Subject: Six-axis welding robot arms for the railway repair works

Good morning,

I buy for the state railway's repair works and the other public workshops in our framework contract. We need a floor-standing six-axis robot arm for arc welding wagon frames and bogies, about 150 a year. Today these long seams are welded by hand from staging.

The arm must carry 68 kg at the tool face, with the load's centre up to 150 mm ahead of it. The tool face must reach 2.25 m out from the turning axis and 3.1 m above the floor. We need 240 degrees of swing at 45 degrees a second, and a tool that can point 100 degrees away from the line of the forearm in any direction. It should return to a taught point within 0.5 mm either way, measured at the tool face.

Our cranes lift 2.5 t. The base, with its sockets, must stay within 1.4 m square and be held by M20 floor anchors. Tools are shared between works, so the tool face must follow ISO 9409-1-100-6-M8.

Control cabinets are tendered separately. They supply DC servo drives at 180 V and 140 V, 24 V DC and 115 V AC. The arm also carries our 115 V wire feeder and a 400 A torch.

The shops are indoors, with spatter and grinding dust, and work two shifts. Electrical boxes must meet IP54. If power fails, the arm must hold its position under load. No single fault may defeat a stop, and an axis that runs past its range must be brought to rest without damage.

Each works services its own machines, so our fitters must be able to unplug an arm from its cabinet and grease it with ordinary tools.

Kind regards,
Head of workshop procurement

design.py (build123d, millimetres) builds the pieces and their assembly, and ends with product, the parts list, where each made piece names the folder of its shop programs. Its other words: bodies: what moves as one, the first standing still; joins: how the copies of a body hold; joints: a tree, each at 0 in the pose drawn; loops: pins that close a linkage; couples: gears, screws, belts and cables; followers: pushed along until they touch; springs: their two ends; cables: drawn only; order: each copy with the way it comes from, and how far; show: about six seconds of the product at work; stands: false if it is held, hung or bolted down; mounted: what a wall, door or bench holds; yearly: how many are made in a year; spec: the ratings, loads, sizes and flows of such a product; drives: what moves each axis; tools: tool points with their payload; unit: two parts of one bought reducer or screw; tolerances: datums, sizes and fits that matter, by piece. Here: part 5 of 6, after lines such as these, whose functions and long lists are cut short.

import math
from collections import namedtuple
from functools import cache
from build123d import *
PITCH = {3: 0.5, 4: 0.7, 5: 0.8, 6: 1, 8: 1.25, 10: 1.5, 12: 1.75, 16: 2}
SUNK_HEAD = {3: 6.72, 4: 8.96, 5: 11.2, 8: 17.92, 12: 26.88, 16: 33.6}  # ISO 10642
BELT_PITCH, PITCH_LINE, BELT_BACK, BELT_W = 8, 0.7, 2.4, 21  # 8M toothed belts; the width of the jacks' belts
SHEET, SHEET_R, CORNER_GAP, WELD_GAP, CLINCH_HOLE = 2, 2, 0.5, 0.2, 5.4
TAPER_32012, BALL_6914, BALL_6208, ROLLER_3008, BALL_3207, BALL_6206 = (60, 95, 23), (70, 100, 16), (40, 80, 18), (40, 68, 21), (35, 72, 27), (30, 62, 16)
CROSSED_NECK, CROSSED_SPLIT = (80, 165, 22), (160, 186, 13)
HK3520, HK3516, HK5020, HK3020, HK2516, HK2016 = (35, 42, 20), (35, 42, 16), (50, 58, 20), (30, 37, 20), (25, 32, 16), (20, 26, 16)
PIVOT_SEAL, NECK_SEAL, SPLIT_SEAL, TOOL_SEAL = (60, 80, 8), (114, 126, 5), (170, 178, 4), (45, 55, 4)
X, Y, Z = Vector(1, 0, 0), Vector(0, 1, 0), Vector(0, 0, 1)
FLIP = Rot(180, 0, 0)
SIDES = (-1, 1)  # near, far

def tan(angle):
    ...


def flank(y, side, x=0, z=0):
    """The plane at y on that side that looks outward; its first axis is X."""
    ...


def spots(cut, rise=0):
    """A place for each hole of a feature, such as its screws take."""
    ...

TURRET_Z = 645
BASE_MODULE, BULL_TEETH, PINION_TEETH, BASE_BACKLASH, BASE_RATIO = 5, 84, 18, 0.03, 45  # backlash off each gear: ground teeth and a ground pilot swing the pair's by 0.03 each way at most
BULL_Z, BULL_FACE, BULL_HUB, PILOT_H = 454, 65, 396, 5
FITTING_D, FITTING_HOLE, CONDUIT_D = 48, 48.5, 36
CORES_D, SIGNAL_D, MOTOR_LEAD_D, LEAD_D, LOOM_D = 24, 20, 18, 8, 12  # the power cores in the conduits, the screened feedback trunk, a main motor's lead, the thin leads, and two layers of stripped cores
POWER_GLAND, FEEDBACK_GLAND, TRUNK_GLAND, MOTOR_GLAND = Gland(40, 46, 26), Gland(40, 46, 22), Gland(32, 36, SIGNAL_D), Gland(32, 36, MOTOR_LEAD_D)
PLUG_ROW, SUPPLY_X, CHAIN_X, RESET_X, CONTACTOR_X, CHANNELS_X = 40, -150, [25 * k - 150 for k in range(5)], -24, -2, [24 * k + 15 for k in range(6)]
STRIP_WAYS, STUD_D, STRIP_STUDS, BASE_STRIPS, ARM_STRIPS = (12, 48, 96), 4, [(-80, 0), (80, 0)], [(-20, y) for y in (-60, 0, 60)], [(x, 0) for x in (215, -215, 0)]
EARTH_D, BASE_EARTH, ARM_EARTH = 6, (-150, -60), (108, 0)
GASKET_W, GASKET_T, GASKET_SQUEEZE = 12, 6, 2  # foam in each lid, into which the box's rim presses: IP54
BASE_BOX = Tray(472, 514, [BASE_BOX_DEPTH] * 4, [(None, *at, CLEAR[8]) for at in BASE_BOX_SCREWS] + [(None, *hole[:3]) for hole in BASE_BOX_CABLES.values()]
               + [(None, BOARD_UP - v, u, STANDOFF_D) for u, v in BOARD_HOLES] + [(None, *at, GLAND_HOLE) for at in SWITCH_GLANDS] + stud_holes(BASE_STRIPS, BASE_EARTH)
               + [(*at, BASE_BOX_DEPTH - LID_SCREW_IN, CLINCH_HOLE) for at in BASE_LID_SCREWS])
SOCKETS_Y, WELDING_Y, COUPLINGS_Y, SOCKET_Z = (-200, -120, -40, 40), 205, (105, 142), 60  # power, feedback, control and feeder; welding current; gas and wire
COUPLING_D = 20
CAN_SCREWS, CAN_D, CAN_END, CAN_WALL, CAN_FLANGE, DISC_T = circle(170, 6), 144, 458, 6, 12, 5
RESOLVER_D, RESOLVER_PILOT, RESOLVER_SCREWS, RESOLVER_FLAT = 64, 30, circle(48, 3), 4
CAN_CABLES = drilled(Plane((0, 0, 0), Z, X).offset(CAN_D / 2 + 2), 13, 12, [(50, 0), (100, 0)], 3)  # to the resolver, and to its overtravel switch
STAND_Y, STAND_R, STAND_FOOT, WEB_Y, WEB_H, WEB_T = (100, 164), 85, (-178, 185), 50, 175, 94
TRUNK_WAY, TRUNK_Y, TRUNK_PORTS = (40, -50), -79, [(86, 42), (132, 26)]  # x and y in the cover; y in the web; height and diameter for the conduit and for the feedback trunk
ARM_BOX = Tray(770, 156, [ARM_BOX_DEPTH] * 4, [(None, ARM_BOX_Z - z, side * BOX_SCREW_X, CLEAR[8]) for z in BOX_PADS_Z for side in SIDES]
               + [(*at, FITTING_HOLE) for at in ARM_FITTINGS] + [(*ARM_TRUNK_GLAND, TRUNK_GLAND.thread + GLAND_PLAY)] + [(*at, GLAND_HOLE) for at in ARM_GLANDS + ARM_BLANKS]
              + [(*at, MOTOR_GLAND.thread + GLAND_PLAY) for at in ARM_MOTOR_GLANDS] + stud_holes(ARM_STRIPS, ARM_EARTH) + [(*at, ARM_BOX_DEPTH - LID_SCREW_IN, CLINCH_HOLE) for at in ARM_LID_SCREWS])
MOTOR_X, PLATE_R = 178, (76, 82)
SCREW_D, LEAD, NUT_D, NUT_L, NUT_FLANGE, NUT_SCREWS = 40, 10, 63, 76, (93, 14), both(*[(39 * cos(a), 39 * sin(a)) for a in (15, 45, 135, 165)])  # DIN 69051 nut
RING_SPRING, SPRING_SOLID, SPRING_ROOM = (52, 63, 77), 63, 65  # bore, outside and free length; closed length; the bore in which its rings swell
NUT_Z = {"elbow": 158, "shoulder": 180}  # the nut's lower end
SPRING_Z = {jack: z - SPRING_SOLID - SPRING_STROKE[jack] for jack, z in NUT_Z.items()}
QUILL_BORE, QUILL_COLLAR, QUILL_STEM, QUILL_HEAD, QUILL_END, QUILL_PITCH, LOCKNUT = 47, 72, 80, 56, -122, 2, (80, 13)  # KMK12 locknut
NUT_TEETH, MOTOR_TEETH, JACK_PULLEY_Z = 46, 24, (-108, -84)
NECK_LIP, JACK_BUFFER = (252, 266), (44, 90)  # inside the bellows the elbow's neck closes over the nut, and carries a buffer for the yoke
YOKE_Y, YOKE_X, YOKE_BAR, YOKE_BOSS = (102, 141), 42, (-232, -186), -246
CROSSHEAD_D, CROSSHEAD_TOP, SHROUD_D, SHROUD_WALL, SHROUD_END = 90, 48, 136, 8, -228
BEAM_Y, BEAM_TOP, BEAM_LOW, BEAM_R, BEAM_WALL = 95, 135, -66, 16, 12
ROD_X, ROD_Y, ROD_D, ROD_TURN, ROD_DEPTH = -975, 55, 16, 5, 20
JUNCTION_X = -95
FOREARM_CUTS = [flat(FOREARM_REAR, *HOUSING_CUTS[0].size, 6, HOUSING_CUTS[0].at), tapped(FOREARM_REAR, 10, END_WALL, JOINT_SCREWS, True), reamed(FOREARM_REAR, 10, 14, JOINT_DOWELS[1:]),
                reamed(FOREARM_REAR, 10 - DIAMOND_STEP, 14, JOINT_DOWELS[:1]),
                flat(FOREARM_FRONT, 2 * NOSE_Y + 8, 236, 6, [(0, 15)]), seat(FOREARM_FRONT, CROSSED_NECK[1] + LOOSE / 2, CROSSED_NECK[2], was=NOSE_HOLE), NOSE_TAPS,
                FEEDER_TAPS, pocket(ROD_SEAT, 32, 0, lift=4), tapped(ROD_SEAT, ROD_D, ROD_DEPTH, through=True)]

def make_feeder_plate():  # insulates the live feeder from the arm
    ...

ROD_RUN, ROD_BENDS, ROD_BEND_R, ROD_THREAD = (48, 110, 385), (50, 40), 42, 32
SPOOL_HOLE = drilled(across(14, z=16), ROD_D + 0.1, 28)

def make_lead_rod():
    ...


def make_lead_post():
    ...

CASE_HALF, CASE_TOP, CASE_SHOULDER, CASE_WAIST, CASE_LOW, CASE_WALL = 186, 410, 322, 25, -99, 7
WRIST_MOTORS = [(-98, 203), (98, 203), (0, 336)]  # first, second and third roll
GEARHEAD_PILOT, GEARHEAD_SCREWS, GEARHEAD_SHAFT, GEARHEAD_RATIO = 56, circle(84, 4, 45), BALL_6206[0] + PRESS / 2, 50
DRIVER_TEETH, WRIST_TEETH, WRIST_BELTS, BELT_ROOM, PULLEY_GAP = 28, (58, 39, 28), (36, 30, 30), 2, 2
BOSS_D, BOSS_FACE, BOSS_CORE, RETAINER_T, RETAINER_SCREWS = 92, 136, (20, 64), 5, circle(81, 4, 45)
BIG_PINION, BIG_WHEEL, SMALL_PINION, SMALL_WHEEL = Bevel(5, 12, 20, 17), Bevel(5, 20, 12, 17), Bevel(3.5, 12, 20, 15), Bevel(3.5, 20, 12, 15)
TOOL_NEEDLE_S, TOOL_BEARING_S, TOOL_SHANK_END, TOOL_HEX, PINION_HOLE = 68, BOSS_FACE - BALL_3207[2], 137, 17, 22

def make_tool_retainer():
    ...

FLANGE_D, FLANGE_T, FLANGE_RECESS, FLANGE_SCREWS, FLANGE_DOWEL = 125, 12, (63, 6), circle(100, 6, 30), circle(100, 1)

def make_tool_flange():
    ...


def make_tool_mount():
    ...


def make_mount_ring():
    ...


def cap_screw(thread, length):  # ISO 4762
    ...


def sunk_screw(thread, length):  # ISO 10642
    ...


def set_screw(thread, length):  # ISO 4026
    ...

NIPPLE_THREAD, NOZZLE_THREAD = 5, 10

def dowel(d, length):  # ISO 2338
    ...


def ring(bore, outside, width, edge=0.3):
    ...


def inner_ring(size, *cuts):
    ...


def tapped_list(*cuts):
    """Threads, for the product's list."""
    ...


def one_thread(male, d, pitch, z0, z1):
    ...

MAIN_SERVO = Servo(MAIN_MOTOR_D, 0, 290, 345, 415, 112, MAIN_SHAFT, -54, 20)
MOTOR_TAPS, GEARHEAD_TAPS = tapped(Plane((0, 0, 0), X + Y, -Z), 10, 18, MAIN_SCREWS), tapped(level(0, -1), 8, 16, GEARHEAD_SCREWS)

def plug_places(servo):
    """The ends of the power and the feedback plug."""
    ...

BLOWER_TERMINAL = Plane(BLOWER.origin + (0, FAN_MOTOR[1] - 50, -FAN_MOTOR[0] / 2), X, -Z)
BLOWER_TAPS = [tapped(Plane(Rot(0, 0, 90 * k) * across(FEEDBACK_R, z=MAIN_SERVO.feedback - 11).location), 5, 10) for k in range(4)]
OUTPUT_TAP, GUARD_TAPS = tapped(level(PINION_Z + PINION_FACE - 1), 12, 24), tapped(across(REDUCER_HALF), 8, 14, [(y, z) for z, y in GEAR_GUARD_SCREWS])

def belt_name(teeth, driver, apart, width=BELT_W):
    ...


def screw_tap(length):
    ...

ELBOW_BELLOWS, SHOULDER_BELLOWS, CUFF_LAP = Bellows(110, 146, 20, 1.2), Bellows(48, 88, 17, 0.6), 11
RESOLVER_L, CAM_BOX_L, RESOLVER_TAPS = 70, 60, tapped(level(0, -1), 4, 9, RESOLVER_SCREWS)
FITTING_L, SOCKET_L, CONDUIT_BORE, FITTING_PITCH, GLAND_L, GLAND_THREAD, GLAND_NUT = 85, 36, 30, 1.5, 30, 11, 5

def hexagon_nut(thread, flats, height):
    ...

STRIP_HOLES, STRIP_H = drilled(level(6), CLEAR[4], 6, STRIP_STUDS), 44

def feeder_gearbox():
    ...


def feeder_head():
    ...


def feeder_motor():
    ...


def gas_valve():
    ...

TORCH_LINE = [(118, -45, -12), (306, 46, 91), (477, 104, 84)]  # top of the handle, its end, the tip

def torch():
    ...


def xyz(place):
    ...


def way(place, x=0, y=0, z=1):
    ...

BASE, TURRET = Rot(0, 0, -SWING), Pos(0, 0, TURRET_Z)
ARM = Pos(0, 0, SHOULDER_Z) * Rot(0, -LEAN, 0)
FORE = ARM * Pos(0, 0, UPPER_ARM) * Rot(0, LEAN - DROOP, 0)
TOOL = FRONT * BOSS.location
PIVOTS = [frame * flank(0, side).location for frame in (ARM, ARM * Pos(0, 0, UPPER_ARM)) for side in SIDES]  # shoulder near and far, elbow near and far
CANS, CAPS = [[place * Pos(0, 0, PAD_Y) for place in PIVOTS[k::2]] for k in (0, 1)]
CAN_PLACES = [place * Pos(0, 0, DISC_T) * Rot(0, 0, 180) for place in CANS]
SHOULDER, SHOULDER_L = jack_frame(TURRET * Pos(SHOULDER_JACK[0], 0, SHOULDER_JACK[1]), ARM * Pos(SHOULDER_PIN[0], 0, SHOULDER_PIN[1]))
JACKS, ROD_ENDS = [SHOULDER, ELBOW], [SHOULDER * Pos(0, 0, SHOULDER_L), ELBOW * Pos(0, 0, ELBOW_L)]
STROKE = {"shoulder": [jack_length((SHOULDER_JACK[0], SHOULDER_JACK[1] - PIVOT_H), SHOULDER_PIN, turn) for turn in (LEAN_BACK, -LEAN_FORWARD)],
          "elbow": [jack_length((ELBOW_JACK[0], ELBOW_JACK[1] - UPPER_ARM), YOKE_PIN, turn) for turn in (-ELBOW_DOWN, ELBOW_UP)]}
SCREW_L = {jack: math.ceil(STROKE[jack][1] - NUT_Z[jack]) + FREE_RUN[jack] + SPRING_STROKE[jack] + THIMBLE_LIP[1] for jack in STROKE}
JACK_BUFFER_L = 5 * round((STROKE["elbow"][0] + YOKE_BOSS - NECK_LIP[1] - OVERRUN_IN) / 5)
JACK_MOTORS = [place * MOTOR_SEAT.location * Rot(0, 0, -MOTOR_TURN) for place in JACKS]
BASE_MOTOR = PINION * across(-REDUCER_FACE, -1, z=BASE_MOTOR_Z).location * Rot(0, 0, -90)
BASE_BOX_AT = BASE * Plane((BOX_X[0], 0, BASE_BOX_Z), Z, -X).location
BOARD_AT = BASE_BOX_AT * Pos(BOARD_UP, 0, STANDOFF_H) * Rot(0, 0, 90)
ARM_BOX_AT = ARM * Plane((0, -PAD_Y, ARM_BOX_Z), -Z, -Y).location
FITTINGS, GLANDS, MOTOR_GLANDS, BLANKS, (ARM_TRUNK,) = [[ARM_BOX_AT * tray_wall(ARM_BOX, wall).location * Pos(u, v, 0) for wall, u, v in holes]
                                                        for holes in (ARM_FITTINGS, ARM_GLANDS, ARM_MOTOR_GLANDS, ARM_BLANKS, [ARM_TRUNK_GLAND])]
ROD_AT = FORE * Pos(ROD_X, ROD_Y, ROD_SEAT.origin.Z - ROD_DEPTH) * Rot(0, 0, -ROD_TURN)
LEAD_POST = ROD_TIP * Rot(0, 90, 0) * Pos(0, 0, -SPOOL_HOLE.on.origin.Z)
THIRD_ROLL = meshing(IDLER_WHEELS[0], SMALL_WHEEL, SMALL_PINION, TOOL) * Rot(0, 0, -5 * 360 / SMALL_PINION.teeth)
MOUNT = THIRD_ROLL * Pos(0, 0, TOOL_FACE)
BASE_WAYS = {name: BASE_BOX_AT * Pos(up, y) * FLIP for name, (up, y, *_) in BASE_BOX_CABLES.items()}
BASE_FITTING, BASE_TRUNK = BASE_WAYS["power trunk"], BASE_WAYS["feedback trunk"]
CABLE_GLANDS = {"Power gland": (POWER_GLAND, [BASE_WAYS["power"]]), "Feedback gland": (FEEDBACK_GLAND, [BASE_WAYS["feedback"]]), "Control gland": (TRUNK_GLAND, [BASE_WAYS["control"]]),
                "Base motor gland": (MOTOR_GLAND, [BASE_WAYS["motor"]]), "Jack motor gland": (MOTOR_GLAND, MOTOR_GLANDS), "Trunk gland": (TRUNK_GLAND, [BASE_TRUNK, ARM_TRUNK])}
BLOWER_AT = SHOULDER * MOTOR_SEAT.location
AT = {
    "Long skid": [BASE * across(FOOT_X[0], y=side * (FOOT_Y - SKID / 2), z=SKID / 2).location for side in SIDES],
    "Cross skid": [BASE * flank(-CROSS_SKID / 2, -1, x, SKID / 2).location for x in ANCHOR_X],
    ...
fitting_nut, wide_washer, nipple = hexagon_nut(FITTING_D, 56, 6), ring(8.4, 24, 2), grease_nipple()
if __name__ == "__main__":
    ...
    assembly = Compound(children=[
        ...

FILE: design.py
        TOOL * Pos(0, 0, TOOL_BEARING_S) * inner_ring(BALL_3207),  # Tool bearing inner ring-1
        TOOL * Pos(0, 0, BOSS_FACE) * make_tool_retainer(),  # Tool retainer-1
        TOOL * Pos(0, 0, BOSS_FACE + RETAINER_T - TOOL_SEAL[2]) * ring(*TOOL_SEAL),  # Tool seal-1
        *[place * sunk_screw(4, 12) for place in AT["Retainer screw"]],  # Retainer screw
        THIRD_ROLL * make_tool_flange(),  # Tool flange-1
        MOUNT * Pos(0, 0, -FLANGE_RECESS[1]) * sunk_screw(8, 25),  # Flange screw-1
        # welding gear
        MOUNT * make_tool_mount(),  # Tool mount-1
        MOUNT * Pos(*FLANGE_DOWEL[0], -10) * dowel(8, 20),  # Mount dowel-1
        *[place * cap_screw(8, 25) for place in AT["Mount screw"]],  # Mount screw
        MOUNT * make_mount_ring(),  # Mount ring-1
        MOUNT * torch(),  # Torch-1
        *[place * cap_screw(8, 35) for place in AT["Torch screw"]],  # Torch screw
        FORE * Pos(0, 0, BEAM_TOP) * make_feeder_plate(),  # Feeder plate-1
        *[place * wide_washer for place in AT["Feeder plate washer"]],  # Feeder plate washer
        *[place * cap_screw(8, 35) for place in AT["Feeder plate screw"]],  # Feeder plate screw
        FORE * feeder_head(),  # Feeder head-1
        FORE * feeder_gearbox(),  # Feeder gearbox-1
        FORE * feeder_motor(),  # Feeder motor-1
        FORE * gas_valve(),  # Gas valve-1
        *[place * cap_screw(8, 25) for place in AT["Feeder screw"]],  # Feeder screw
        ROD_AT * make_lead_rod(),  # Lead rod-1
        ROD_AT * Pos(0, 0, ROD_DEPTH) * hexagon_nut(ROD_D, 24, 8),  # Rod nut-1
        LEAD_POST * make_lead_post(),  # Lead post-1
        LEAD_POST * Pos(0, 0, SPOOL_HOLE.on.origin.Z - ROD_D / 2 - 8) * FLIP * set_screw(6, 8),  # Post screw-1
    ])

BEIGE, RED, DARK, STEEL, BLACK, RUBBER, URETHANE = "#dcb985 paint", "#b5321e paint", "#2c2d2e paint", "steel", "blackened steel", "black rubber", "#c98a2b plastic"
MILD, TUBE_STEEL, THIN, C45, ALLOY, CASE_STEEL = "mild steel S235", "structural steel S355", "steel DC01", "steel C45", "alloy steel 42CrMo4", "case-hardening steel 16MnCr5"
IRON, DUCTILE, CAST_ALUMINIUM, ALUMINIUM = "cast iron", "ductile iron", "aluminium A356", "aluminium 6061-T6"
MAIN_MOTOR = "DC servo motor 180 V 28 A 24 Nm (40 A 34 Nm with blower) 1800 rpm with 24 V brake of {} Nm, tachometer and resolver"
JACK_MOTOR, BASE_GEARMOTOR = MAIN_MOTOR.format(60), f"bevel gearbox {BASE_RATIO}:1 with {MAIN_MOTOR.format(36)}"
WRIST_GEARMOTOR = f"planetary gearbox {GEARHEAD_RATIO}:1, 3 arc min, with DC servo motor 140 V 9 A 3.6 Nm 2400 rpm, 24 V brake, tachometer and geared resolver pair (absolute over 256 turns)"
FEEDER, LIMIT_SWITCH, SLEWING_RING = "wire feeder 115 V 150 W", "roller plunger limit switch 24 V 6 A with two positive break contacts", "crossed roller slewing ring 320 x 545, sealed"
RESOLVER = "resolver size 25, 7 V 10 kHz, with two cam limit switches 24 V 6 A of two positive break contacts each, and spring collet clamp"
BALL_SCREWS = [f"ball screw 40 x 10 x {SCREW_L[jack] + top - 2} with six-circuit nut, 86 kN dynamic" for jack, top in zip(STROKE, (CROSSHEAD_TOP, YOKE_BAR[1]))]
FRICTION_SPRING = f"friction ring spring {RING_SPRING[1]} x {RING_SPRING[0]}, ten elements, 54 kN, 378 J, {RING_SPRING[2]} long free and {{}} fitted"
SOCKET_INSERTS = {"Socket": "7 contacts 60 A and 6 contacts 22 A, 600 V", "Feedback socket": "85 contacts 5 A, screened", "Control socket": "37 contacts 13 A", "Feeder socket": "14 contacts 13 A"}
MAIN_RPM, WRIST_RPM, EFFICIENCY = 1800, 2400, 0.85
# Motor torque, steady and peak, as each servo drive's current limits are set; the wrist's bevel teeth bear the steady torque for ten million turns
TORQUES = {"base": (24, 32), "shoulder": (34, 48), "elbow": (24, 36), "first roll": (3.6, 5.2), "second roll": (3, 4), "third roll": (2.6, 3.9)}


def made(material, finish, *names, **more):
    return {name: {"folder": name.lower().replace(" ", "_"), "material": material, "finish": finish, **more} for name in names}


def standard(size, *names):
    return {name: {"bought": size} for name in names}


def bought(what, finish, material, grams, **more):
    """Parts of one bought unit; grams: name and weight of each."""
    return {name: {"bought": what, "finish": finish, "material": material, "grams": weight, **more} for name, weight in grams.items()}


def bearing(kind, size, grams, outer, inner):
    return bought(f"{kind} {size[0]} x {size[1]} x {size[2]}", STEEL, "bearing steel 100Cr6", {outer: round(0.45 * grams), inner: round(0.55 * grams)})


def needles(size, grams, *names, sealed=False):
    return bought(f"drawn cup needle bearing HK{size[0]}{size[2]}" + "-2RS, greased for life" * sealed, STEEL, "bearing steel 100Cr6", dict.fromkeys(names, grams))


def seal(size, grams, name):
    return bought(f"rotary shaft seal {size[0]} x {size[1]} x {size[2]}", RUBBER, "rubber NBR", {name: grams})


def gland_pieces(name, size):
    thread = f"M{size.thread} x {FITTING_PITCH}"
    return {**bought(f"screened cable gland {thread}, IP68, for a cable of {size.cable}", "zinc steel", "brass", {name: 3 * size.thread}, threads=one_thread(True, size.thread, FITTING_PITCH, 0, -GLAND_THREAD)),
            **bought(f"gland lock nut {thread}", "zinc steel", "brass", {f"{name} nut": round(0.7 * size.thread)}, threads=one_thread(False, size.thread, FITTING_PITCH, 0, GLAND_NUT))}


def every(*names, lot=(0, 1)):
    """The copies of those pieces; lot: which of so many equal shares of them."""
    counts = [len(AT.get(name, [name])) // lot[1] for name in names]
    return [f"{name}-{lot[0] * count + k + 1}" for name, count in zip(names, counts) for k in range(count)]


def put(names, frame=None, travel=0, toward=Z, lot=(0, 1)):
    """A step in which pieces, or a group, come in along an axis of that frame."""
    copies = [names] if names[0] == "@" else every(*names.split(", "), lot=lot)
    return {"put": copies, "from": way(frame, *toward), "travel": travel} if travel else {"put": copies}


def fit(names, travel, lot=(0, 1), toward=Z):
    """Steps in which each copy comes in along its own axis; those that come the same way share a step."""
    steps, names = {}, names.split(", ")
    for name in names:
        for copy in every(name, lot=lot):
            steps.setdefault(tuple(way(AT[name][int(copy.split("-")[1]) - 1], *toward)), []).append(copy)
    return [{"put": copies, "from": list(direction), "travel": travel} for direction, copies in steps.items()]


def thread_in(names, frame, *moves, lot=(0, 1)):
    """A step with several moves, from the place outward."""
    return {**put(names, lot=lot), "path": [way(frame, *move) for move in moves]}


def group(name, *steps):
    return {"group": name, "steps": [one for step in steps for one in (step if isinstance(step, list) else [step])]}


def joined(kind, *pairs):
    """Joins each copy of the first piece to its share of the second's."""
    joins = []
    for first, second in pairs:
        a, b = [[name] if "-" in name else every(name) for name in (first, second)]
        joins += [[a[k * len(a) // max(len(a), len(b))], b[k * len(b) // max(len(a), len(b))], kind] for k in range(max(len(a), len(b)))]
    return joins


def hinge(name, on_body, moves, place, limits=None):
    return {"name": name, "type": "hinge", "on": on_body, "moves": moves, "at": xyz(place), "axis": way(place), **({"range": limits} if limits else {})}


def drive(joint, by, ratio, rpm, **more):
    rated, peak = [round(torque * ratio * EFFICIENCY) for torque in TORQUES[joint]]
    return {"joint": joint, "by": by, "rated": rated, "peak": peak, "speed": round(6 * rpm / ratio), "brake": True, **more}


def jack_ratio(axis, jack):
    lever = abs((jack.inverse() * axis).position.X)
    return 2 * math.pi * lever / LEAD * NUT_TEETH / MOTOR_TEETH


def jack_bodies(k, jack, rod_end):
    lot, name = (k, 2), jack.capitalize()
    own = (("Blower", "Blower screw", "Stop pad", "Shoulder bellows"), ("Jack buffer", "Bellows"))[k]
    return {f"{jack} jack": every("Jack housing", "Jack nipple", "Jack needle bearing", "Upper thrust cup", "Lower thrust cup", "Jack motor", "Jack brake", "Jack feedback", "Motor screw", "Jack belt", "Belt cover",
                                  "Cover screw", "Tail tube", "Tail plug", "Neck plug", lot=lot) + every("Trunnion washer", lot=(k, 3)) + every(f"{name} neck", f"{name} neck screw", *own),
            f"{jack} nut": every("Upper thrust cone", "Lower thrust cone", "Grease ring", "Quill key", "Quill nipple", "Nut pulley", "Locknut", "Nut screw", "Stop thimble", lot=lot)
            + every(f"{name} quill", f"{name} ball nut", f"{name} ring spring"),
            f"{jack} rotor": every("Jack armature", "Motor pulley", lot=lot),
            f"{jack} screw": every("Screw stop", "Tip screw", lot=lot) + every(f"{name} ball screw") + rod_end}


def jack_joints(k, jack, on_body, length):
    place, (short, long) = JACKS[k], STROKE[jack]
    return [hinge(f"{jack} jack", on_body, f"{jack} jack", place * flank(0, 1).location),
            {**hinge(f"{jack} screw", f"{jack} jack", f"{jack} screw", place, [round(short - length - 0.5, 1), round(long - length + 0.5, 1)]), "type": "slide"},
            hinge(f"{jack} nut", f"{jack} jack", f"{jack} nut", place), hinge(f"{jack} rotor", f"{jack} jack", f"{jack} rotor", JACK_MOTORS[k])]


def jack_couples(k, jack):
    name = jack.capitalize()
    return [{"follows": f"{jack} nut", "drive": f"{jack} screw", "ratio": -360 / LEAD, "between": [f"{name} ball nut-1", f"{name} ball screw-1"], "unit": True},
            {"follows": f"{jack} rotor", "drive": f"{jack} nut", "between": [f"Motor pulley-{k + 1}", f"Nut pulley-{k + 1}"], "belt": f"Jack belt-{k + 1}"}]


def jack_order(k, jack):
    place, lot, name = JACKS[k], (k, 2), jack.capitalize()
    return [group(f"{jack} ball screw", put(f"{name} ball screw, {name} ball nut"), put(f"{name} ring spring", place, 380, -Z), put("Stop thimble", place, 380, -Z, lot),
                  fit("Screw stop", 30, lot), fit("Tip screw", 50, lot)),
            group(f"{jack} belt", put("Motor pulley", lot=lot), thread_in("Jack belt", place, X * MOTOR_X, Z * 40, lot=lot)),
            group(f"{jack} jack", put("Jack housing", lot=lot), fit("Jack nipple", 10, lot), fit("Trunnion washer", 30, (k, 3)), fit("Jack needle bearing", 30, lot),
                  fit("Upper thrust cup, Upper thrust cone", 60, lot), fit("Lower thrust cup, Lower thrust cone", 60, lot),
                  put(f"{name} quill", place, 260), fit("Quill nipple", 10, lot), fit("Grease ring", 60, lot), fit("Quill key", 20, lot), fit("Nut pulley", 60, lot, -Z), fit("Locknut", 30, lot),
                  put(f"@{jack} ball screw", place, 650), fit("Nut screw", 40, lot), put(f"{name} neck", place, 650), fit(f"{name} neck screw", 140), fit("Neck plug", 10, lot),
                  fit("Jack motor, Jack armature, Jack brake, Jack feedback", 80, lot), fit("Motor screw", 50, lot), put(f"@{jack} belt", place, 220, -Z),
                  put("Belt cover", place, 220, -Z, lot), fit("Cover screw", 70, lot), put("Tail tube", place, 120, -Z, lot), fit("Tail plug", 20, lot, -Z),
                  *([put("Jack buffer", place, 350), put("Bellows", place, 400), put("Yoke", place, 90), put("Yoke pin", place, 100, -X)] if k else
                    [put("Stop pad", place, 450), put("Shoulder bellows", place, 300), put("Crosshead", place, 300), put("Crosshead pin", place, 110, X),
                     fit("Trunnion washer", 30, (2, 3)), fit("Crosshead needle bearing", 30)]))]


def pin_order(k):
    """The cone is pressed on its pin on the bench, and the two slide into the cup."""
    lot = (k, len(PIVOTS))
    return [group(f"pivot pin {k + 1}", put("Pivot pin", lot=lot), fit("Pivot shim", 90, lot, -Z), fit("Pivot bearing cone", 90, lot, -Z)), put(f"@pivot pin {k + 1}", PIVOTS[k], 160)]


def pivot_order(k):
    lot = (k, 2)
    return [*pin_order(2 * k), *pin_order(2 * k + 1), *fit("Pin screw", 170, lot), *fit("Pivot cap", 20, lot), *fit("Cap screw", 30, lot), *fit("Cap nipple", 10, lot),
            group(f"resolver {k + 1}", put("Resolver plate", lot=lot), fit("Plate nipple", 10, lot), put("Resolver, Resolver shaft, Overtravel switch", CANS[k], 100, lot=lot), fit("Resolver screw", 20, lot)),
            *fit("Resolver dowel", 20, lot), put(f"@resolver {k + 1}", CANS[k], 100), *fit("Resolver plate screw", 20, lot), *fit("Pivot can", 150, lot), *fit("Can screw", 40, lot), *fit("Can grommet", 15, lot)]


def cable(d, finish, *corners):
    """A cable that sweeps round corners (body, point), and touches each line between them once."""
    points = [point for _, point in corners]
    lines = [(b - a).normalized() for a, b in zip(points, points[1:])]
    turns = [1e-6, *[tan(a.get_angle(b) / 2) + 1e-6 for a, b in zip(lines, lines[1:])], 1e-6]
    shares = [0, *[a / (a + b) for a, b in zip(turns[1:-2], turns[2:-1])], 1]
    through = []
    for k, share in enumerate(shares):
        point = points[k] + (points[k + 1] - points[k]) * share
        if not through or math.dist(through[-1][1], tuple(point)) > 1:
            through.append([corners[k + (share > 0.5)][0], [round(v, 1) for v in point], [round(v, 4) for v in lines[k]]])
    return {"d": d, "finish": finish, "through": through}


def via(body, frame, *points):
    return [(body, (frame * Pos(*point)).position) for point in points]


def along(body, place, *heights):
    return via(body, place, *[(0, 0, z) for z in heights])


def plug(body, motor, servo, k, straight):
    """The last corners of a cable to a motor's power (0) or feedback (1) plug."""
    return along(body, motor * plug_places(servo)[k].location, straight, 0)


def from_strip(k, reach, *inside):
    """The first corners of a cable: in the arm's box, and straight out through gland k."""
    return via("upper arm", ARM_BOX_AT, *inside) + along("upper arm", GLANDS[k], -48, 0, 12, reach)


def into_can(can, k):
    """The last corners of a cable to a pivot's resolver (0) or overtravel switch (1)."""
    return along("upper arm", can * spots(CAN_CABLES)[k], 55, 14, RESOLVER_D / 2 - CAN_D / 2 - 2)


def board_plug(x, row, height):
    return via("base", BOARD_AT, (x + 2.5, row * PLUG_ROW, height), (x + 2.5, row * PLUG_ROW, 13))


def through_gland(body, place, straight):
    """The last corners of a cable from outside: its sheath ends with the gland."""
    return along(body, place, straight, GLAND_L, -GLAND_THREAD)


def loom(d, way, rise, *corners):
    """In the base's box the cores lie side by side, from their gland to a terminal strip; d is the loom's thickness."""
    return cable(d, RUBBER, *along("base", BASE_WAYS[way], -GLAND_THREAD, -rise), *via("base", BASE_BOX_AT, *corners[:-1], (*corners[-1], STRIP_TOP)))


def trunk(shift, port, lean, hang):
    """Up through the slewing ring from so far below, through the grommet so far from its middle, and out through that port of the web; lean: x and y between grommet and port."""
    grommet_at, z = Vector(TRUNK_WAY[0] + shift, TRUNK_WAY[1], TURRET_Z - PILOT_H), TURRET_Z + TRUNK_PORTS[port][0]
    way = Vector(*lean, z - grommet_at.Z)
    return via("base", Location(), grommet_at - way * hang / way.Z) + via("turret", Location(), grommet_at, grommet_at + way, *[(STAND_FOOT[0] + depth, TRUNK_Y, z) for depth in (WEB_T, WEB_T / 3)])


WELDING_WAY = CASE_HALF + 34


def welding_lead(d, finish, inlet, hang, shift, *end):
    """From the hood out of the base, in loops over its near side, up behind the blower, outside the drive case's swing, and past the elbow's hub to the feeder."""
    y, (x0, x1, low), out, rear = -inlet, hang, 556 + shift[2] / 2, 660 + shift[2] / 2
    return cable(d, finish, *via("base", BASE, (838, y, 168), (640, y, 168), (520, y, 168), (520, y, 470 + shift[0]), (rear, y, 470 + shift[0]), (rear, -out, 420), (x1, -out, low), (x0, -out, low),
                                 (x0 - 40, -out, 600), (x0, -330, 790 + shift[0])),
                 *via("turret", Location(), (540 + shift[0], -320, 760), (620 + shift[0], -20 + 2 * shift[1], 800)), *via("shoulder jack", BLOWER_AT, (130 + shift[0], 110 + 2 * shift[1], 0), (150 + shift[0], WELDING_WAY + shift[1], 560)),
                 *via("upper arm", ARM, (180 + shift[0], WELDING_WAY + shift[1], 960)), *via("forearm", FORE, (170 + shift[0], 150 + shift[1], 120 + shift[0] / 2), (0, 134 + shift[1], 120 + shift[0] / 2), (-200, 134 + shift[1], 120 + shift[0] / 2), *end))


GREY, BROWN, EARTH = "#7d8078 plastic", "#3a2622 rubber", "#7fa82c plastic"
STRIP_TOP = SHEET + STRIP_H
BOARD_PLUGS = [(x, 1) for x in (SUPPLY_X, *CHANNELS_X)] + [(x, -1) for x in (*CHAIN_X[:2], CHAIN_X[4], RESET_X, CONTACTOR_X, *CHANNELS_X)]
CABLES = [
    # power, feedback and control from the sockets to the three strips in the base's box
    cable(POWER_GLAND.cable, RUBBER, *via("base", BASE, (836, 200, 168), (720, 200, 168), (520, 225, 195), (356, 225, 195), (200, 225, 195), (20, 215, 330)), *through_gland("base", BASE_WAYS["power"], 150)),
    cable(FEEDBACK_GLAND.cable, RUBBER, *via("base", BASE, (836, 120, 168), (720, 120, 168), (520, 175, 195), (356, 175, 195), (220, 175, 195), (-20, 170, 410)), *through_gland("base", BASE_WAYS["feedback"], 130)),
    cable(TRUNK_GLAND.cable, RUBBER, *via("base", BASE, (836, 40, 168), (720, 40, 168), (520, 125, 195), (356, 125, 195), (200, 125, 195), (20, 125, 330)), *through_gland("base", BASE_WAYS["control"], 150)),
    loom(LOOM_D, "power", 70, (-25, -20, 75), (-25, -52)), loom(LOOM_D, "feedback", 60, (22, 95, 70), (22, 70)), loom(10, "control", 60, (-58, 30, 70), (-58, 8)),
    # on to the base motor, to each plug of the brake board, and to the base's overtravel switches
    loom(LOOM_D, "motor", 70, (-90, -10, 80), (-80, -52)), cable(MOTOR_LEAD_D, RUBBER, *plug("base", BASE_MOTOR, MAIN_SERVO, 0, 83)[::-1], *through_gland("base", BASE_WAYS["motor"], 100)),
    cable(LEAD_D, RUBBER, *via("base", BASE, (-312, 82, 300)), *along("base", BASE_WAYS["resolver"], -36, 0, 30), *plug("base", BASE_MOTOR, MAIN_SERVO, 1, 33)),
    *[cable(4, RUBBER, *via("base", BASE_BOX_AT, (46, x / 7, STRIP_TOP), (46, x / 7, 70 - 5 * row)), *board_plug(x, row, 62 - 5 * row)) for x, row in BOARD_PLUGS],
    *[cable(LEAD_D, RUBBER, *board_plug(x, -1, 62 + 6 * side)[::-1], *along("base", gland_at, -70 - 6 * side, 0, 24)) for x, side, gland_at in zip(CHAIN_X[2:], SIDES, AT["Base box gland"])],
    # the power trunk in its conduit, from strip to strip
    loom(LOOM_D, "power trunk", 65, (-20, -85, 65), (-20, -68)), cable(CORES_D, RUBBER, *along("base", BASE_FITTING, -GLAND_THREAD, 0, 55)),
    cable(10, RUBBER, *via("base", BASE_BOX_AT, (-9, -150, GLAND_THREAD), (-9, -150, 70), (10, -30, 70), (10, -5, STRIP_TOP))),
    cable(CONDUIT_D, "#3d3c39 plastic", *along("base", BASE_FITTING, 60, 150), *via("base", Location(), (20, -90, 345)), *trunk(-12.5, 0, (-15, -30), 145),
          *via("turret", Location(), (-325, TRUNK_Y, TURRET_Z + TRUNK_PORTS[0][0]), (-260, -320, 745), (170, -350, 725), (400, -290, 790), (370, -328, 1085)), *along("upper arm", FITTINGS[1], 60)),
    cable(CORES_D, RUBBER, *along("upper arm", FITTINGS[1], 55, -14, -88), *via("upper arm", ARM_BOX_AT, (287, -10, 32))),
    cable(10, RUBBER, *via("upper arm", ARM_BOX_AT, (340, 64, 76), (340, 10, 140), (-170, 10, 140), (-170, 10, STRIP_TOP))),
    # the feedback trunk, apart from it all the way
    loom(10, "feedback trunk", 65, (-115, -30, 60), (-100, 30, 60), (-85, 52)),
    cable(SIGNAL_D, RUBBER, *through_gland("base", BASE_TRUNK, 120)[::-1], *via("base", Location(), (60, -130, 300)), *trunk(17.5, 1, (-15, -20), 170),
          *via("turret", Location(), (-230, TRUNK_Y, TURRET_Z + TRUNK_PORTS[1][0]), (-290, -345, 745), (200, -285, 715), (445, -325, 780), (420, -328, 1160)), *along("upper arm", ARM_TRUNK, GLAND_L, -GLAND_THREAD, -85),
          *via("upper arm", ARM_BOX_AT, (100, -35, 68), (62, -10, STRIP_TOP))),
    # the cores for the forearm's conduit
    cable(18, RUBBER, *via("upper arm", ARM_BOX_AT, (200, 5, STRIP_TOP), (200, -18, 122), (-345, -18, 100)), *along("upper arm", FITTINGS[0], -14, 55)),
    cable(12, RUBBER, *via("upper arm", ARM_BOX_AT, (-55, 10, STRIP_TOP), (-55, 30, 78), (-335, 30, 70), (-345, 64, 79))),
    # shoulder motor and blower, each in a hanging loop that pays out as the arm leans forward
    cable(LOOM_D, RUBBER, *via("upper arm", ARM_BOX_AT, (146, -18, STRIP_TOP)), *along("upper arm", MOTOR_GLANDS[0], -70, -GLAND_THREAD)),
    cable(MOTOR_LEAD_D, RUBBER, *through_gland("upper arm", MOTOR_GLANDS[0], 130)[::-1], *via("upper arm", ARM, (160, -495, 90)),
          *via("shoulder jack", SHOULDER, (290, -495, -165), (40, -270, 140)), *plug("shoulder jack", JACK_MOTORS[0], MAIN_SERVO, 0, 130)),
    cable(LEAD_D, RUBBER, *from_strip(0, 170, (25, -10, STRIP_TOP - 4), (25, 0, 70)), *via("upper arm", ARM, (290, -460, 170)), *via("shoulder jack", SHOULDER, (110, -460, -60), (60, -330, 260)), *plug("shoulder jack", JACK_MOTORS[0], MAIN_SERVO, 1, 150)),
    cable(LEAD_D, RUBBER, *from_strip(1, 210, (-150, -5, STRIP_TOP), (-150, -5, 95)), *via("upper arm", ARM, (280, -470, 260)), *via("shoulder jack", BLOWER_AT, (-60, -470, 90), (-40, -300, 420), (90, -90, 370), (90, 90, 370)),
          *along("shoulder jack", BLOWER_AT * BLOWER_TERMINAL.location, 63, 0)),
    # elbow motor
    cable(MOTOR_LEAD_D, RUBBER, *along("upper arm", MOTOR_GLANDS[1], -58, 30, 100), *via("upper arm", ARM, (-190, -318, 480)), *plug("elbow jack", JACK_MOTORS[1], MAIN_SERVO, 0, 110)),
    cable(LEAD_D, RUBBER, *from_strip(3, 50, (66, -14, 36), (90, -32, 45)), *via("upper arm", ARM, (-150, -280, 560)), *plug("elbow jack", JACK_MOTORS[1], MAIN_SERVO, 1, 100)),
    # both joint resolvers and their overtravel switches; the shoulder's lead goes by way of the switch box
    cable(LEAD_D, RUBBER, *from_strip(4, 60, (50, -10, STRIP_TOP), (50, -10, 85), (200, -42, 85)), *into_can(CAN_PLACES[0], 0)),
    cable(LEAD_D, RUBBER, *from_strip(5, 60, (-66, -14, 36), (-90, -32, 45)), *into_can(CAN_PLACES[1], 0)),
    cable(LEAD_D, RUBBER, *from_strip(2, 150, (-200, 12, STRIP_TOP), (-200, 30, 128)), *via("upper arm", ARM, (200, -385, 132), (130, -320, 132), (50, -320, 132))),
    cable(LEAD_D, RUBBER, *via("upper arm", ARM, (-50, -330, 132), (-120, -345, 132)), *into_can(CAN_PLACES[0], 1)),
    cable(LEAD_D, RUBBER, *via("upper arm", ARM_BOX_AT, (-255, 0, STRIP_TOP), (-255, 0, 95)), *along("upper arm", GLANDS[6], 6, 70), *into_can(CAN_PLACES[1], 1)),
    # round the elbow to the junction box, and from there to the three wrist motors
    cable(CONDUIT_D, GREY, *along("upper arm", FITTINGS[0], 60, 150), *via("upper arm", ARM, (300, -360, 905), (450, -355, 930), (450, -348, 1140)), *via("forearm", FORE, (215, -348, -10), (100, -350, 172), (10, -350, 172))),
    *[cable(d, RUBBER, *via("forearm", FORE, (JUNCTION_X + dx, u / 2.5, BEAM_TOP + 62), (JUNCTION_X + dx, u, v + rise), (10, u, v + rise), (plug_x, u, v + rise)))
      for u, v in WRIST_MOTORS[:2] for d, dx, rise, plug_x in ((10, -15, 83, 129), (7, 15, 62, 26))],
    cable(10, RUBBER, *via("forearm", FORE, (JUNCTION_X - 15, 0, BEAM_TOP + 62), (JUNCTION_X - 15, 0, 250), (40, 10, 255), (143, 68, 285), (143, 68, 419), (143, 14, 419))),
    cable(7, RUBBER, *via("forearm", FORE, (JUNCTION_X + 15, 10, BEAM_TOP + 62), (JUNCTION_X + 15, 30, 265), (35, 60, 290), (35, 60, 398), (35, 9, 398))),
    # earth, from each power strip to its box's stud
    cable(5, EARTH, *via("base", BASE_BOX_AT, (-91, -60, 36), (*BASE_EARTH, 36), (*BASE_EARTH, 14))), cable(5, EARTH, *via("upper arm", ARM_BOX_AT, (144, 0, 36), (*ARM_EARTH, 36), (*ARM_EARTH, 14))),
    # welding current, the wire's liner, gas and feeder control; gas from the valve to the feeder's head, and the valve's lead; the torch lead with wire, current and gas
    welding_lead(18, RUBBER, WELDING_Y, (270, 540, 170), (0, 0, 0), (-330, 105, 270), (-500, 105, 270)),
    welding_lead(12, BROWN, COUPLINGS_Y[1], (330, 620, 130), (22, 14, 32), (-330, 88, 238), (-500, 88, 238)),
    welding_lead(12, RUBBER, COUPLINGS_Y[0], (420, 580, 240), (-20, -14, 58), (-270, 90, 230), (-290, 0, 330), (-350, 0, 330), (-398, 0, 330)),
    welding_lead(10, BROWN, SOCKETS_Y[3], (480, 640, 190), (40, 0, 82), (-330, 115, 215), (-500, 115, 215)),
    cable(8, RUBBER, *via("forearm", FORE, (-452, 20, 310), (-452, 80, 305), (-500, 80, 305))),
    cable(6, RUBBER, *via("forearm", FORE, (-500, 55, 285), (-420, 55, 285), (-420, 55, 325), (-420, 20, 325))),
    cable(26, "#26211e rubber", *via("forearm", FORE, (-665, 88, 238), (-800, 88, 238), (-1000, 100, 225), (-1200, 116, 280), (-1420, 125, 280), (-1540, 118, 120)),
          *via("third roll", MOUNT, Vector(TORCH_LINE[0]) * 1.25 - Vector(TORCH_LINE[1]) * 0.25, TORCH_LINE[0])),
]

WRIST_SHAFTS = ("first roll", "middle shaft", "inner shaft")
WRIST_NAMES = ("Outer", "Middle", "Inner")
DRIVER, DRIVERS = f"flanged pulley {DRIVER_TEETH}-8M-{{}} with taper clamp bush and its key", every("Wide drive pulley", "Drive pulley")
BEVEL_RATIO = BIG_WHEEL.teeth / BIG_PINION.teeth
WRIST_RATIOS = [GEARHEAD_RATIO * teeth / DRIVER_TEETH * bevels for teeth, bevels in zip(WRIST_TEETH, (1, BEVEL_RATIO, 1))]
SHOULDER_AXIS, ELBOW_AXIS = ARM * flank(0, -1).location, FORE * flank(0, 1).location
FIRST, SECOND, ARM_WALLS = (0, 2), (1, 2), {1: "Arm box", 3: "Arm box front"}

product = {
    "name": "T3 770 welding robot",
    "yearly": 150,
    "pieces": {
        **made(MILD, BEIGE, "Foot plate", "Long skid", "Cross skid", "Near wall", "Far wall", "Base rib", "Deck", "Ring seat", "Stop post", "Index block", "Pivot cap", "Resolver plate",
               "Tail tube", "Shoulder neck", "Elbow neck"),
        **made(THIN, BEIGE, "Base box", "Base lid", "Connector hood", "Cable guard", "Gear guard", "Bore cover", "Arm box", "Arm box front", "Arm lid", "Hand cover"),
        **made(IRON, BEIGE, "Turret", "Upper arm", "Jack housing", "Elbow housing"),
        **made(DUCTILE, BEIGE, "Yoke", "Crosshead"),
        **made(ALLOY, STEEL, "Bull gear"),
        **made(CAST_ALUMINIUM, BEIGE, "Pivot can", "Belt cover", "Drive case"),
        **made(IRON, RED, "Forearm", threads=tapped_list(FOREARM_CUTS[-1])),
        **made(CAST_ALUMINIUM, "aluminium", "Rear half", "Front half"),
        **made(MILD, RED, "Lifting eye"),
        **made(ALUMINIUM, BEIGE, "Motor plate"),
        **made(ALUMINIUM, "aluminium", "Nose plate", "Split ring", "Tool retainer", "Pole cap", "Tool mount"),
        **made(ALUMINIUM, DARK, "Mount ring", "Lead post"),

        **made(ALLOY, DARK, "Lead rod", threads=one_thread(True, ROD_D, PITCH[ROD_D], 0, ROD_THREAD)),
        **made(TUBE_STEEL, STEEL, "Outer shaft"),
        **made(MILD, STEEL, "Drive flange", "Bearing spacer", "Skirt ring"),
        **made(C45, STEEL, "Pivot pin", "Shoulder quill", "Elbow quill", "Nut pulley", "Outer pulley", "Middle pulley", "Inner pulley", "Tool flange", "Oblique shaft", "Middle sleeve", "Inner sleeve"),
        **made(C45, BEIGE, "Long trunnion", "Short trunnion"),
        **made(ALLOY, STEEL, "Base pinion", "Middle shaft", "Inner shaft", "Stop pin", "Tool washer", "Stop thimble"),
        **made(CASE_STEEL, STEEL, "Oblique spindle", "Middle pinion", "Inner pinion", "Tool pinion", "Idler wheel", "Spindle wheel"),
        **made("phenolic laminate", "#2b211b plastic", "Feeder plate"),
        **made("rubber NBR", RUBBER, "Stop pad"),
        **made("FR4", "green plastic", "Brake board"),
        # Cap screws are class 12.9, and go in with thread locker.
        **standard("CLINCH M4", "Base lid nut", "Arm lid nut"), **standard("STUD M6x16", "Earth stud"), **standard("ISO4032 M6", "Earth nut", "Nozzle nut"),
        **standard("ISO7089 M8", "Gearhead washer"), **standard("ISO7089 M16", "Reducer washer"), **standard("ISO4762 M6x12", "Bore cover screw"),
        **standard("STUD M4x16", "Strip stud"), **standard("ISO4032 M4", "Strip nut"), **standard("ISO4762 M4x16", "Resolver screw"), **standard("ISO4762 M5x20", "Blower screw"), **standard("ISO4762 M5x35", "Switch screw"),
        **standard("ISO4762 M6x16", "Cap screw", "Switch box screw"), **standard("ISO4762 M6x20", "Long trunnion screw", "Short trunnion screw", "Junction screw"),
        **standard("ISO4762 M6x25", "Shoulder neck screw"), **standard("ISO4762 M6x30", "Can screw"), **standard("ISO4762 M6x35", "Case screw"), **standard("ISO4762 M5x40", "Nose screw"),
        **standard("ISO4762 M5x50", "Neck bolt"), **standard("ISO4762 M6x60", "Cover screw"), **standard("ISO4762 M6x130", "Elbow neck screw"),
        **standard("ISO4762 M8x12", "Base box screw", "Hood screw", "Guard screw", "Gear guard screw", "Arm box screw"), **standard("ISO4762 M8x20", "Spindle screw", "Nut screw"),
        **standard("ISO4762 M8x25", "Mount screw", "Feeder screw", "Plate screw", "Gearhead screw"), **standard("ISO4762 M8x40", "Sleeve screw"),
        **standard("ISO4762 M8x35", "Torch screw", "Feeder plate screw"), **standard("ISO4762 M10x25", "Motor screw"), **standard("ISO4762 M10x45", "Joint screw"),
        **standard("ISO4762 M10x70", "Index screw"), **standard("ISO4762 M10x110", "Pin screw"), **standard("ISO4762 M12x55", "Ring screw"), **standard("ISO4762 M12x80", "Eye screw"),
        **standard("ISO4762 M12x220", "Turret bolt"), **standard("ISO4762 M16x50", "Reducer screw"),
        **standard("ISO10642 M3x10", "Skirt screw"), **standard("ISO10642 M4x12", "Retainer screw"), **standard("ISO10642 M5x16", "Split screw", "Pole cap screw", "Resolver plate screw"), **standard("ISO10642 M8x25", "Flange screw"),
        **standard("ISO10642 M12x30", "Pinion screw"), **standard("ISO7380 M4x8", "Base lid screw", "Arm lid screw"), **standard("ISO7380 M6x12", "Hand cover screw"), **standard("ISO10642 M8x16", "Spindle end screw"),
        **standard("ISO4026 M6x8", "Post screw"), **standard("ISO4035 M16", "Rod nut"), **standard("ISO7045 M3x6", "Board screw"), **standard("STANDOFF M3x8", "Standoff"),
        **standard("ISO2338 6x30", "Inner pin"), **standard("ISO2338 8x14", "Middle pin"), **standard("ISO2338 8x20", "Mount dowel", "Spindle dowel"), **standard("ISO2338 8x30", "Plate dowel"),
        **standard("ISO2338 10x24", "Joint dowel"),
        **bought("diamond locating pin, shank 10, head 8, 24 long, hardened", STEEL, "steel", {"Joint diamond pin": 11}), **bought("diamond locating pin, shank 8, head 6, 24 long, hardened", STEEL, "steel", {"Plate diamond pin": 7}),
        **standard("ISO2338 8x14", "Resolver dowel"), **standard("ISO2338 6x45", "Neck dowel"), **standard("ISO2338 12x40", "Ring dowel"), **standard("ISO2338 16x50", "Reducer dowel"),
        **bought("countersunk screw ISO 10642 M16 x 40", BLACK, "steel", {"Stop screw": 72, "Tip screw": 72}, threads=one_thread(True, 16, PITCH[16], 8 - SUNK_HEAD[16] / 2, -40)),
        **bought("grease nipple DIN 3405 M6", "zinc steel", "steel", dict.fromkeys(("Cap nipple", "Plate nipple", "Jack nipple", "Quill nipple", "Ball nipple"), 2), threads=one_thread(True, 6, PITCH[6], 0, -NIPPLE_THREAD)),
        **bought("grease nipple M6 with nozzle pipe 4 x 38", "zinc steel", "steel", {"Pinion nozzle": 6}, threads=one_thread(True, 6, PITCH[6], 0, -NOZZLE_THREAD)),
        **bought("hole plug 36", RUBBER, "rubber NBR", {"Deck plug": 5}), **bought("hole plug 20", RUBBER, "rubber NBR", {"Blanking plug": 2}), **bought("hole plug 10", RUBBER, "rubber NBR", {"Neck plug": 1}),
        **bought("support washer DIN 988 70 x 90 x 3.5", STEEL, "steel", {"Support washer": 69}), **bought("shim ring DIN 988 40 x 50 x 0.5", STEEL, "steel", {"Pinion shim": 3}),
        **bought("grease retaining ring for 32012", "zinc steel", "steel", {"Grease ring": 9}), **bought("thrust washer 24 x 42 x 1.5", "bronze", "sintered bronze", {"Trunnion washer": 10}),
        **bought("washer ISO 7093 M8", STEEL, "steel", {"Feeder plate washer": 6}), **bought("shaft end plate 34 x 5 for M8", BLACK, "steel", {"Spindle washer": 29}),
        **bought("shaft end plate 56 x 8 for M12", BLACK, "steel", {"Pinion end plate": 135}),
        **bought("parallel key DIN 6885 10 x 6 x 22", STEEL, C45, {"Quill key": 9}), **bought("parallel key DIN 6885 10 x 6 x 28", STEEL, C45, {"Shaft key": 12}),
        **bought("shim ring DIN 988 60 x 75 x 1", STEEL, "steel", {"Pivot shim": 12}),
        **bought("locknut KMK12 M60 x 2 with locking insert", BLACK, "steel", {"Locknut": 210}, threads=one_thread(False, TAPER_32012[0], QUILL_PITCH, 0, LOCKNUT[1])),
        **bought(SLEWING_RING, BEIGE, "bearing steel 100Cr6", {"Slewing outer ring": 20000}), **bought(SLEWING_RING, BLACK, "bearing steel 100Cr6", {"Slewing inner ring": 31000}),
        **bearing("tapered roller bearing 32012", TAPER_32012, 590, "Pivot bearing cup", "Pivot bearing cone"),
        **bearing("tapered roller bearing 32012", TAPER_32012, 590, "Upper thrust cup", "Upper thrust cone"),
        **bearing("tapered roller bearing 32012", TAPER_32012, 590, "Lower thrust cup", "Lower thrust cone"),
        **bearing("crossed roller bearing RU124 UU, sealed, with two dowel holes", CROSSED_NECK, 2600, "Neck outer ring", "Neck inner ring"),
        **bearing("crossed roller bearing RA16013", CROSSED_SPLIT, 590, "Split outer ring", "Split inner ring"),
        **bearing("ball bearing 6914-2RS", BALL_6914, 340, "Tail bearing outer ring", "Tail bearing inner ring"),
        **bearing("ball bearing 6206-2RS", BALL_6206, 200, "Sleeve bearing outer ring", "Sleeve bearing inner ring"),
        **bearing("full complement cylindrical roller bearing NCF3008", ROLLER_3008, 310, "Front bearing outer ring", "Front bearing inner ring"),
        **bearing("ball bearing 6208", BALL_6208, 370, "Rear bearing outer ring", "Rear bearing inner ring"),
        **bearing("double row ball bearing 3207", BALL_3207, 440, "Tool bearing outer ring", "Tool bearing inner ring"),
        **needles(HK3520, 50, "Jack needle bearing", "Crosshead needle bearing", "Yoke needle bearing", sealed=True), **needles(HK5020, 72, "Outer needle bearing", sealed=True),
        **needles(HK3020, 40, "Middle needle bearing", sealed=True), **needles(HK2516, 27, "Idler needle bearing"), **needles(HK2016, 16, "Pinion needle bearing", "Tool needle bearing"),
        **needles(HK3516, 36, "Pole needle bearing"),
        **bought("thrust washer 25 x 44 x 2", "bronze", "sintered bronze", {"Idler thrust washer": 15}), **bought("thrust washer 20 x 35 x 2", "bronze", "sintered bronze", {"Pinion thrust washer": 9}),
        **bought("shim ring 25 x 44 x 1, ground in steps of 0.02", STEEL, "steel", {"Idler shim": 8}), **bought("shim ring 20 x 35 x 1, ground in steps of 0.02", STEEL, "steel", {"Inner pinion shim": 5}),
        **seal(PIVOT_SEAL, 35, "Pivot seal"), **seal(NECK_SEAL, 20, "Neck seal"), **seal(SPLIT_SEAL, 15, "Split seal"), **seal(TOOL_SEAL, 6, "Tool seal"),
        **bought(BASE_GEARMOTOR, DARK, IRON, {"Base reducer": 60000}, threads=tapped_list(GUARD_TAPS)),
        **bought(BASE_GEARMOTOR, STEEL, "steel", {"Base reducer output": 11000}, threads=tapped_list(OUTPUT_TAP)), **bought(BASE_GEARMOTOR, STEEL, "steel", {"Base armature": 11000}),
        **bought(BASE_GEARMOTOR, DARK, "steel", {"Base motor": 21000, "Base brake": 6000, "Base feedback": 2500}),
        **bought(JACK_MOTOR, DARK, "steel", {"Jack motor": 21000}, threads=tapped_list(MOTOR_TAPS)),
        **bought(JACK_MOTOR, STEEL, "steel", {"Jack armature": 11000}), **bought(JACK_MOTOR, DARK, "steel", {"Jack brake": 6000}),
        **bought(JACK_MOTOR, DARK, "steel", {"Jack feedback": 2500}, threads=tapped_list(*BLOWER_TAPS)),
        **bought("cooling blower 115 V 180 W with filter, duct and motor cowl", "#3b424c paint", "steel", {"Blower": 9500}),
        **bought(WRIST_GEARMOTOR, DARK, "steel", {"Gearhead": 2400}, threads=tapped_list(GEARHEAD_TAPS)),
        **bought(WRIST_GEARMOTOR, STEEL, "steel", {"Gearhead output": 1900, "Wrist armature": 2400}),
        **bought(WRIST_GEARMOTOR, DARK, "steel", {"Wrist motor": 4600, "Wrist brake": 1500, "Wrist feedback": 700}),
        **bought(BALL_SCREWS[0], STEEL, "bearing steel 100Cr6", {"Shoulder ball screw": 6200}, threads=tapped_list(screw_tap(SCREW_L["shoulder"]))),
        **bought(BALL_SCREWS[1], STEEL, "bearing steel 100Cr6", {"Elbow ball screw": 6150}, threads=tapped_list(screw_tap(SCREW_L["elbow"]))),
        **bought(BALL_SCREWS[0], STEEL, "bearing steel 100Cr6", {"Shoulder ball nut": 1500}), **bought(BALL_SCREWS[1], STEEL, "bearing steel 100Cr6", {"Elbow ball nut": 1500}),
        **bought("hardened dowel pin ISO 8734 16 x 80", STEEL, "bearing steel 100Cr6", {"Yoke pin": 126}), **bought("hardened dowel pin ISO 8734 16 x 95", STEEL, "bearing steel 100Cr6", {"Crosshead pin": 150}),
        **{f"{jack.capitalize()} ring spring": piece for jack in STROKE for piece in bought(FRICTION_SPRING.format(NUT_Z[jack] - SPRING_Z[jack]), BLACK, "spring steel", {jack: 440}).values()},
        **bought("hardened shaft end plate 46 x 10 for M16", BLACK, "steel", {"Screw stop": 95}),
        **bought(f"urethane tube buffer {JACK_BUFFER[1]} x {JACK_BUFFER[0]} x {JACK_BUFFER_L}, 90 Shore A", URETHANE, "TPU", {"Jack buffer": 490}),
        **bought("tube plug 64 x 4", RUBBER, "rubber NBR", {"Tail plug": 9}),
        **bought(f"bellows {ELBOW_BELLOWS.inside} x {ELBOW_BELLOWS.outside}, 150 to 650 long, with screened breathers and a band clamp at each end", RUBBER, "rubber CR", {"Bellows": 650}),
        **bought(f"coated fabric bellows {SHOULDER_BELLOWS.inside} x {SHOULDER_BELLOWS.outside}, 45 to 600 long, with screened breathers and a band clamp at each end", RUBBER, "rubber CR", {"Shoulder bellows": 170}),
        **bought(f"flanged pulley {MOTOR_TEETH}-8M-{BELT_W} with keyed taper clamp bush", STEEL, "steel", {"Motor pulley": 420}),
        **bought(DRIVER.format(WRIST_BELTS[0]), STEEL, "steel", {"Wide drive pulley": 950}), **bought(DRIVER.format(WRIST_BELTS[1]), STEEL, "steel", {"Drive pulley": 820}),
        **bought(belt_name(NUT_TEETH, MOTOR_TEETH, MOTOR_X), RUBBER, "rubber CR", {"Jack belt": 70}),
        **{name: piece for k, shaft in enumerate(WRIST_NAMES)
           for name, piece in bought(belt_name(WRIST_TEETH[k], DRIVER_TEETH, math.hypot(*WRIST_MOTORS[k]), WRIST_BELTS[k]), RUBBER, "rubber CR", {f"{shaft} belt": 4 * WRIST_BELTS[k]}).items()},
        **bought(RESOLVER, "aluminium", "aluminium", {"Resolver": 480}, threads=tapped_list(RESOLVER_TAPS)),
        **bought(RESOLVER, STEEL, "steel", {"Resolver shaft": 380}), **bought(RESOLVER, "aluminium", "aluminium", {"Overtravel switch": 320}),
        **bought("urethane buffer 50 x 40, 90 Shore A, with M10 stud", URETHANE, "TPU", {"Buffer": 120}, threads=one_thread(True, 10, PITCH[10], 0, -20)),
        **bought(LIMIT_SWITCH, "#3a4652 paint", "zinc", {"Limit switch": 210}), **bought(LIMIT_SWITCH, STEEL, "steel", {"Switch plunger": 40}),
        **bought("terminal box 100 x 66 x 80 with eight terminals 24 V", BEIGE, "aluminium", {"Switch box": 650}),
        **bought(f"snap-in cable gland 20 with cord grip, IP67, for a cable of {LEAD_D}", RUBBER, "rubber EPDM", {"Base box gland": 4, "Arm box gland": 4}),
        **bought(f"push-in cord grip {CAN_CABLES.d} for a cable of {LEAD_D}", RUBBER, "rubber EPDM", {"Can grommet": 2}),
        **bought("conduit gland M48 x 1.5 with cord grip", BEIGE, "zinc", {"Conduit fitting": 420, "Base fitting": 420}, threads=one_thread(True, FITTING_D, FITTING_PITCH, 0, -14)),
        **bought("gland lock nut M48 x 1.5", "zinc steel", "steel", dict.fromkeys(("Fitting nut", "Base fitting nut", "Socket nut"), 42), threads=one_thread(False, FITTING_D, FITTING_PITCH, 0, 6)),
        **{name: piece for name, insert in SOCKET_INSERTS.items()
           for piece in bought(f"keyed panel socket shell 36, {insert}", "#4b4f3c paint", "aluminium", {name: 190}, threads=one_thread(True, FITTING_D, FITTING_PITCH, 0, -14)).values()},
        **{name: piece for gland_name, (size, _) in CABLE_GLANDS.items() for name, piece in gland_pieces(gland_name, size).items()},
        **bought(f"EPDM foam gasket {GASKET_W} x {GASKET_T}, self-adhesive, frame {BASE_BOX.w} x {BASE_BOX.h}", RUBBER, "foam", {"Base gasket": 21}),
        **bought(f"EPDM foam gasket {GASKET_W} x {GASKET_T}, self-adhesive, frame {ARM_BOX.w} x {ARM_BOX.h}", RUBBER, "foam", {"Arm gasket": 20}),
        **bought("keyed welding socket 400 A, insulated", DARK, "brass", {"Welding socket": 380}, threads=one_thread(True, FITTING_D, FITTING_PITCH, 0, -14)),
        **bought("insulated bulkhead quick coupling M20 x 1.5", "brass", "brass", {"Hose coupling": 85}, threads=one_thread(True, COUPLING_D, FITTING_PITCH, 0, -12)),
        **bought("gland lock nut M20 x 1.5", "brass", "brass", {"Coupling nut": 8}, threads=one_thread(False, COUPLING_D, FITTING_PITCH, 0, 5)),
        **bought("cable grommet 27 x 36", RUBBER, "rubber EPDM", {"Guard grommet": 7}), **bought("cable grommet 64 x 74", RUBBER, "rubber EPDM", {"Trunk grommet": 21}),
        **bought(f"terminal strip {STRIP_WAYS[0]} way 600 V 76 A", "#77736a plastic", "PA6", {"Terminal strip": 330}), **bought(f"terminal strip {STRIP_WAYS[1]} way in two tiers 600 V 32 A", "#77736a plastic", "PA6", {"Control strip": 380}),
        **bought(f"terminal strip {STRIP_WAYS[2]} way in four tiers 300 V 10 A, with screen rail", "#77736a plastic", "PA6", {"Signal strip": 420}),
        **bought("conduit body 1 1/4 inch with nipple and elbow", BEIGE, "aluminium", {"Junction box": 1700}),
        **bought(FEEDER, "#4a4a48 paint", "aluminium", {"Feeder head": 2900}), **bought(FEEDER, "#a8923c paint", "aluminium", {"Feeder gearbox": 2100}),
        **bought(FEEDER, "#8b8b88 paint", "steel", {"Feeder motor": 3600}), **bought("gas solenoid valve 115 V with band clamp", RED, "steel", {"Gas valve": 350}),
        **bought("MIG torch 400 A with bracket", DARK, "brass", {"Torch": 1700}),
    },
    "bodies": {
        "base": ["Foot plate-1"],
        "base pinion": every("Base reducer output", "Base pinion", "Pinion end plate", "Pinion screw"),
        **{f"plunger {k}": [f"Switch plunger-{k}"] for k in (1, 2)},
        "base rotor": every("Base armature"),
        "turret": every("Turret", "Slewing inner ring", "Bull gear", "Turret bolt", "Stop pin", "Stop screw", "Index block", "Index screw", "Bore cover", "Bore cover screw", "Trunk grommet")
        + every("Pivot bearing cone", "Pivot shim", "Pivot pin", "Pin screw", "Resolver shaft", "Short trunnion", "Short trunnion screw", lot=FIRST),
        "upper arm": every("Upper arm", "Pivot seal", "Pivot bearing cup", "Pivot cap", "Cap screw", "Cap nipple", "Resolver plate", "Resolver plate screw", "Resolver dowel", "Plate nipple", "Resolver",
                           "Overtravel switch", "Resolver screw", "Pivot can", "Can screw", "Lifting eye", "Eye screw", "Arm box", "Arm box front", "Arm box screw", "Conduit fitting", "Fitting nut",
                           "Arm box gland", "Jack motor gland", "Jack motor gland nut", "Blanking plug", "Arm lid", "Arm gasket", "Arm lid screw", "Arm lid nut", "Switch box", "Switch box screw",
                           "Can grommet", "Long trunnion", "Long trunnion screw")
        + every("Terminal strip", "Control strip", "Signal strip", "Strip stud", "Strip nut", "Earth stud", "Earth nut", "Trunk gland", "Trunk gland nut", lot=SECOND),
        **jack_bodies(0, "shoulder", every("Crosshead", "Crosshead pin", "Crosshead needle bearing") + every("Trunnion washer", lot=(2, 3))),
        **jack_bodies(1, "elbow", every("Yoke", "Yoke pin") + every("Short trunnion", "Short trunnion screw", lot=SECOND)),
        "forearm": every("Elbow housing", "Yoke needle bearing", "Forearm", "Joint dowel", "Joint diamond pin", "Joint screw", "Neck outer ring", "Nose plate", "Neck seal", "Nose screw", "Junction box", "Junction screw",
                         "Motor plate", "Plate dowel", "Plate diamond pin", "Plate screw", "Tail bearing outer ring", "Gearhead", "Wrist motor", "Wrist brake", "Wrist feedback", "Gearhead washer", "Gearhead screw", "Outer belt", "Middle belt",
                         "Inner belt", "Drive case", "Case screw", "Feeder plate", "Feeder plate washer", "Feeder plate screw", "Feeder head", "Feeder gearbox", "Feeder motor", "Gas valve", "Feeder screw", "Lead rod", "Rod nut",
                         "Lead post", "Post screw", "Hand cover", "Hand cover screw", "Middle sleeve", "Inner sleeve", "Sleeve screw", "Sleeve bearing outer ring")
        + every("Pivot bearing cone", "Pivot shim", "Pivot pin", "Pin screw", "Resolver shaft", lot=SECOND),
        **{f"gearhead {k + 1}": [f"Gearhead output-{k + 1}", DRIVERS[k]] + [f"Sleeve bearing inner ring-{k}"] * bool(k) for k in range(3)},
        **{f"wrist rotor {k + 1}": every("Wrist armature", lot=(k, 3)) for k in range(3)},
        "first roll": every("Rear half", "Neck inner ring", "Neck bolt", "Drive flange", "Outer shaft", "Outer needle bearing", "Tail bearing inner ring", "Outer pulley", "Front bearing outer ring",
                            "Rear bearing outer ring", "Split outer ring", "Split ring", "Split seal", "Split screw", "Pole needle bearing", "Pole cap", "Pole cap screw", "Neck dowel", "Support washer")
        + every("Shaft key", lot=(0, 3)) + ["Ball nipple-1"],
        "middle shaft": every("Middle pinion", "Pinion needle bearing", "Pinion thrust washer", "Front bearing inner ring", "Bearing spacer", "Rear bearing inner ring", "Middle shaft", "Middle pin",
                              "Middle needle bearing", "Middle pulley", "Pinion shim", "Inner pinion shim") + every("Shaft key", lot=(1, 3)),
        "inner shaft": every("Inner pinion", "Inner shaft", "Inner pin", "Inner pulley") + every("Shaft key", lot=(2, 3)),
        "second roll": every("Front half", "Split inner ring", "Oblique spindle", "Spindle dowel", "Spindle screw", "Idler thrust washer", "Idler shim", "Spindle wheel", "Spindle washer", "Spindle end screw",
                             "Tool needle bearing", "Tool bearing outer ring", "Tool retainer", "Tool seal", "Retainer screw", "Skirt ring", "Skirt screw") + ["Ball nipple-2"],
        "idler": every("Oblique shaft", "Idler wheel", "Idler needle bearing"),
        "third roll": every("Tool flange", "Tool pinion", "Tool washer", "Tool bearing inner ring", "Flange screw", "Tool mount", "Mount dowel", "Mount screw", "Mount ring", "Torch", "Torch screw"),
    },
    "joins": [
        # MIG fillet welds
        *joined("weld", ("Long skid", "Foot plate"), ("Cross skid", "Foot plate"), ("Near wall", "Foot plate"), ("Far wall", "Foot plate"), ("Near wall", "Far wall"), ("Base rib", "Foot plate"),
                ("Deck", "Near wall"), ("Deck", "Far wall"), ("Ring seat", "Deck"), ("Stop post", "Deck"), ("Drive flange", "Outer shaft"), ("Arm box front", "Arm box")),
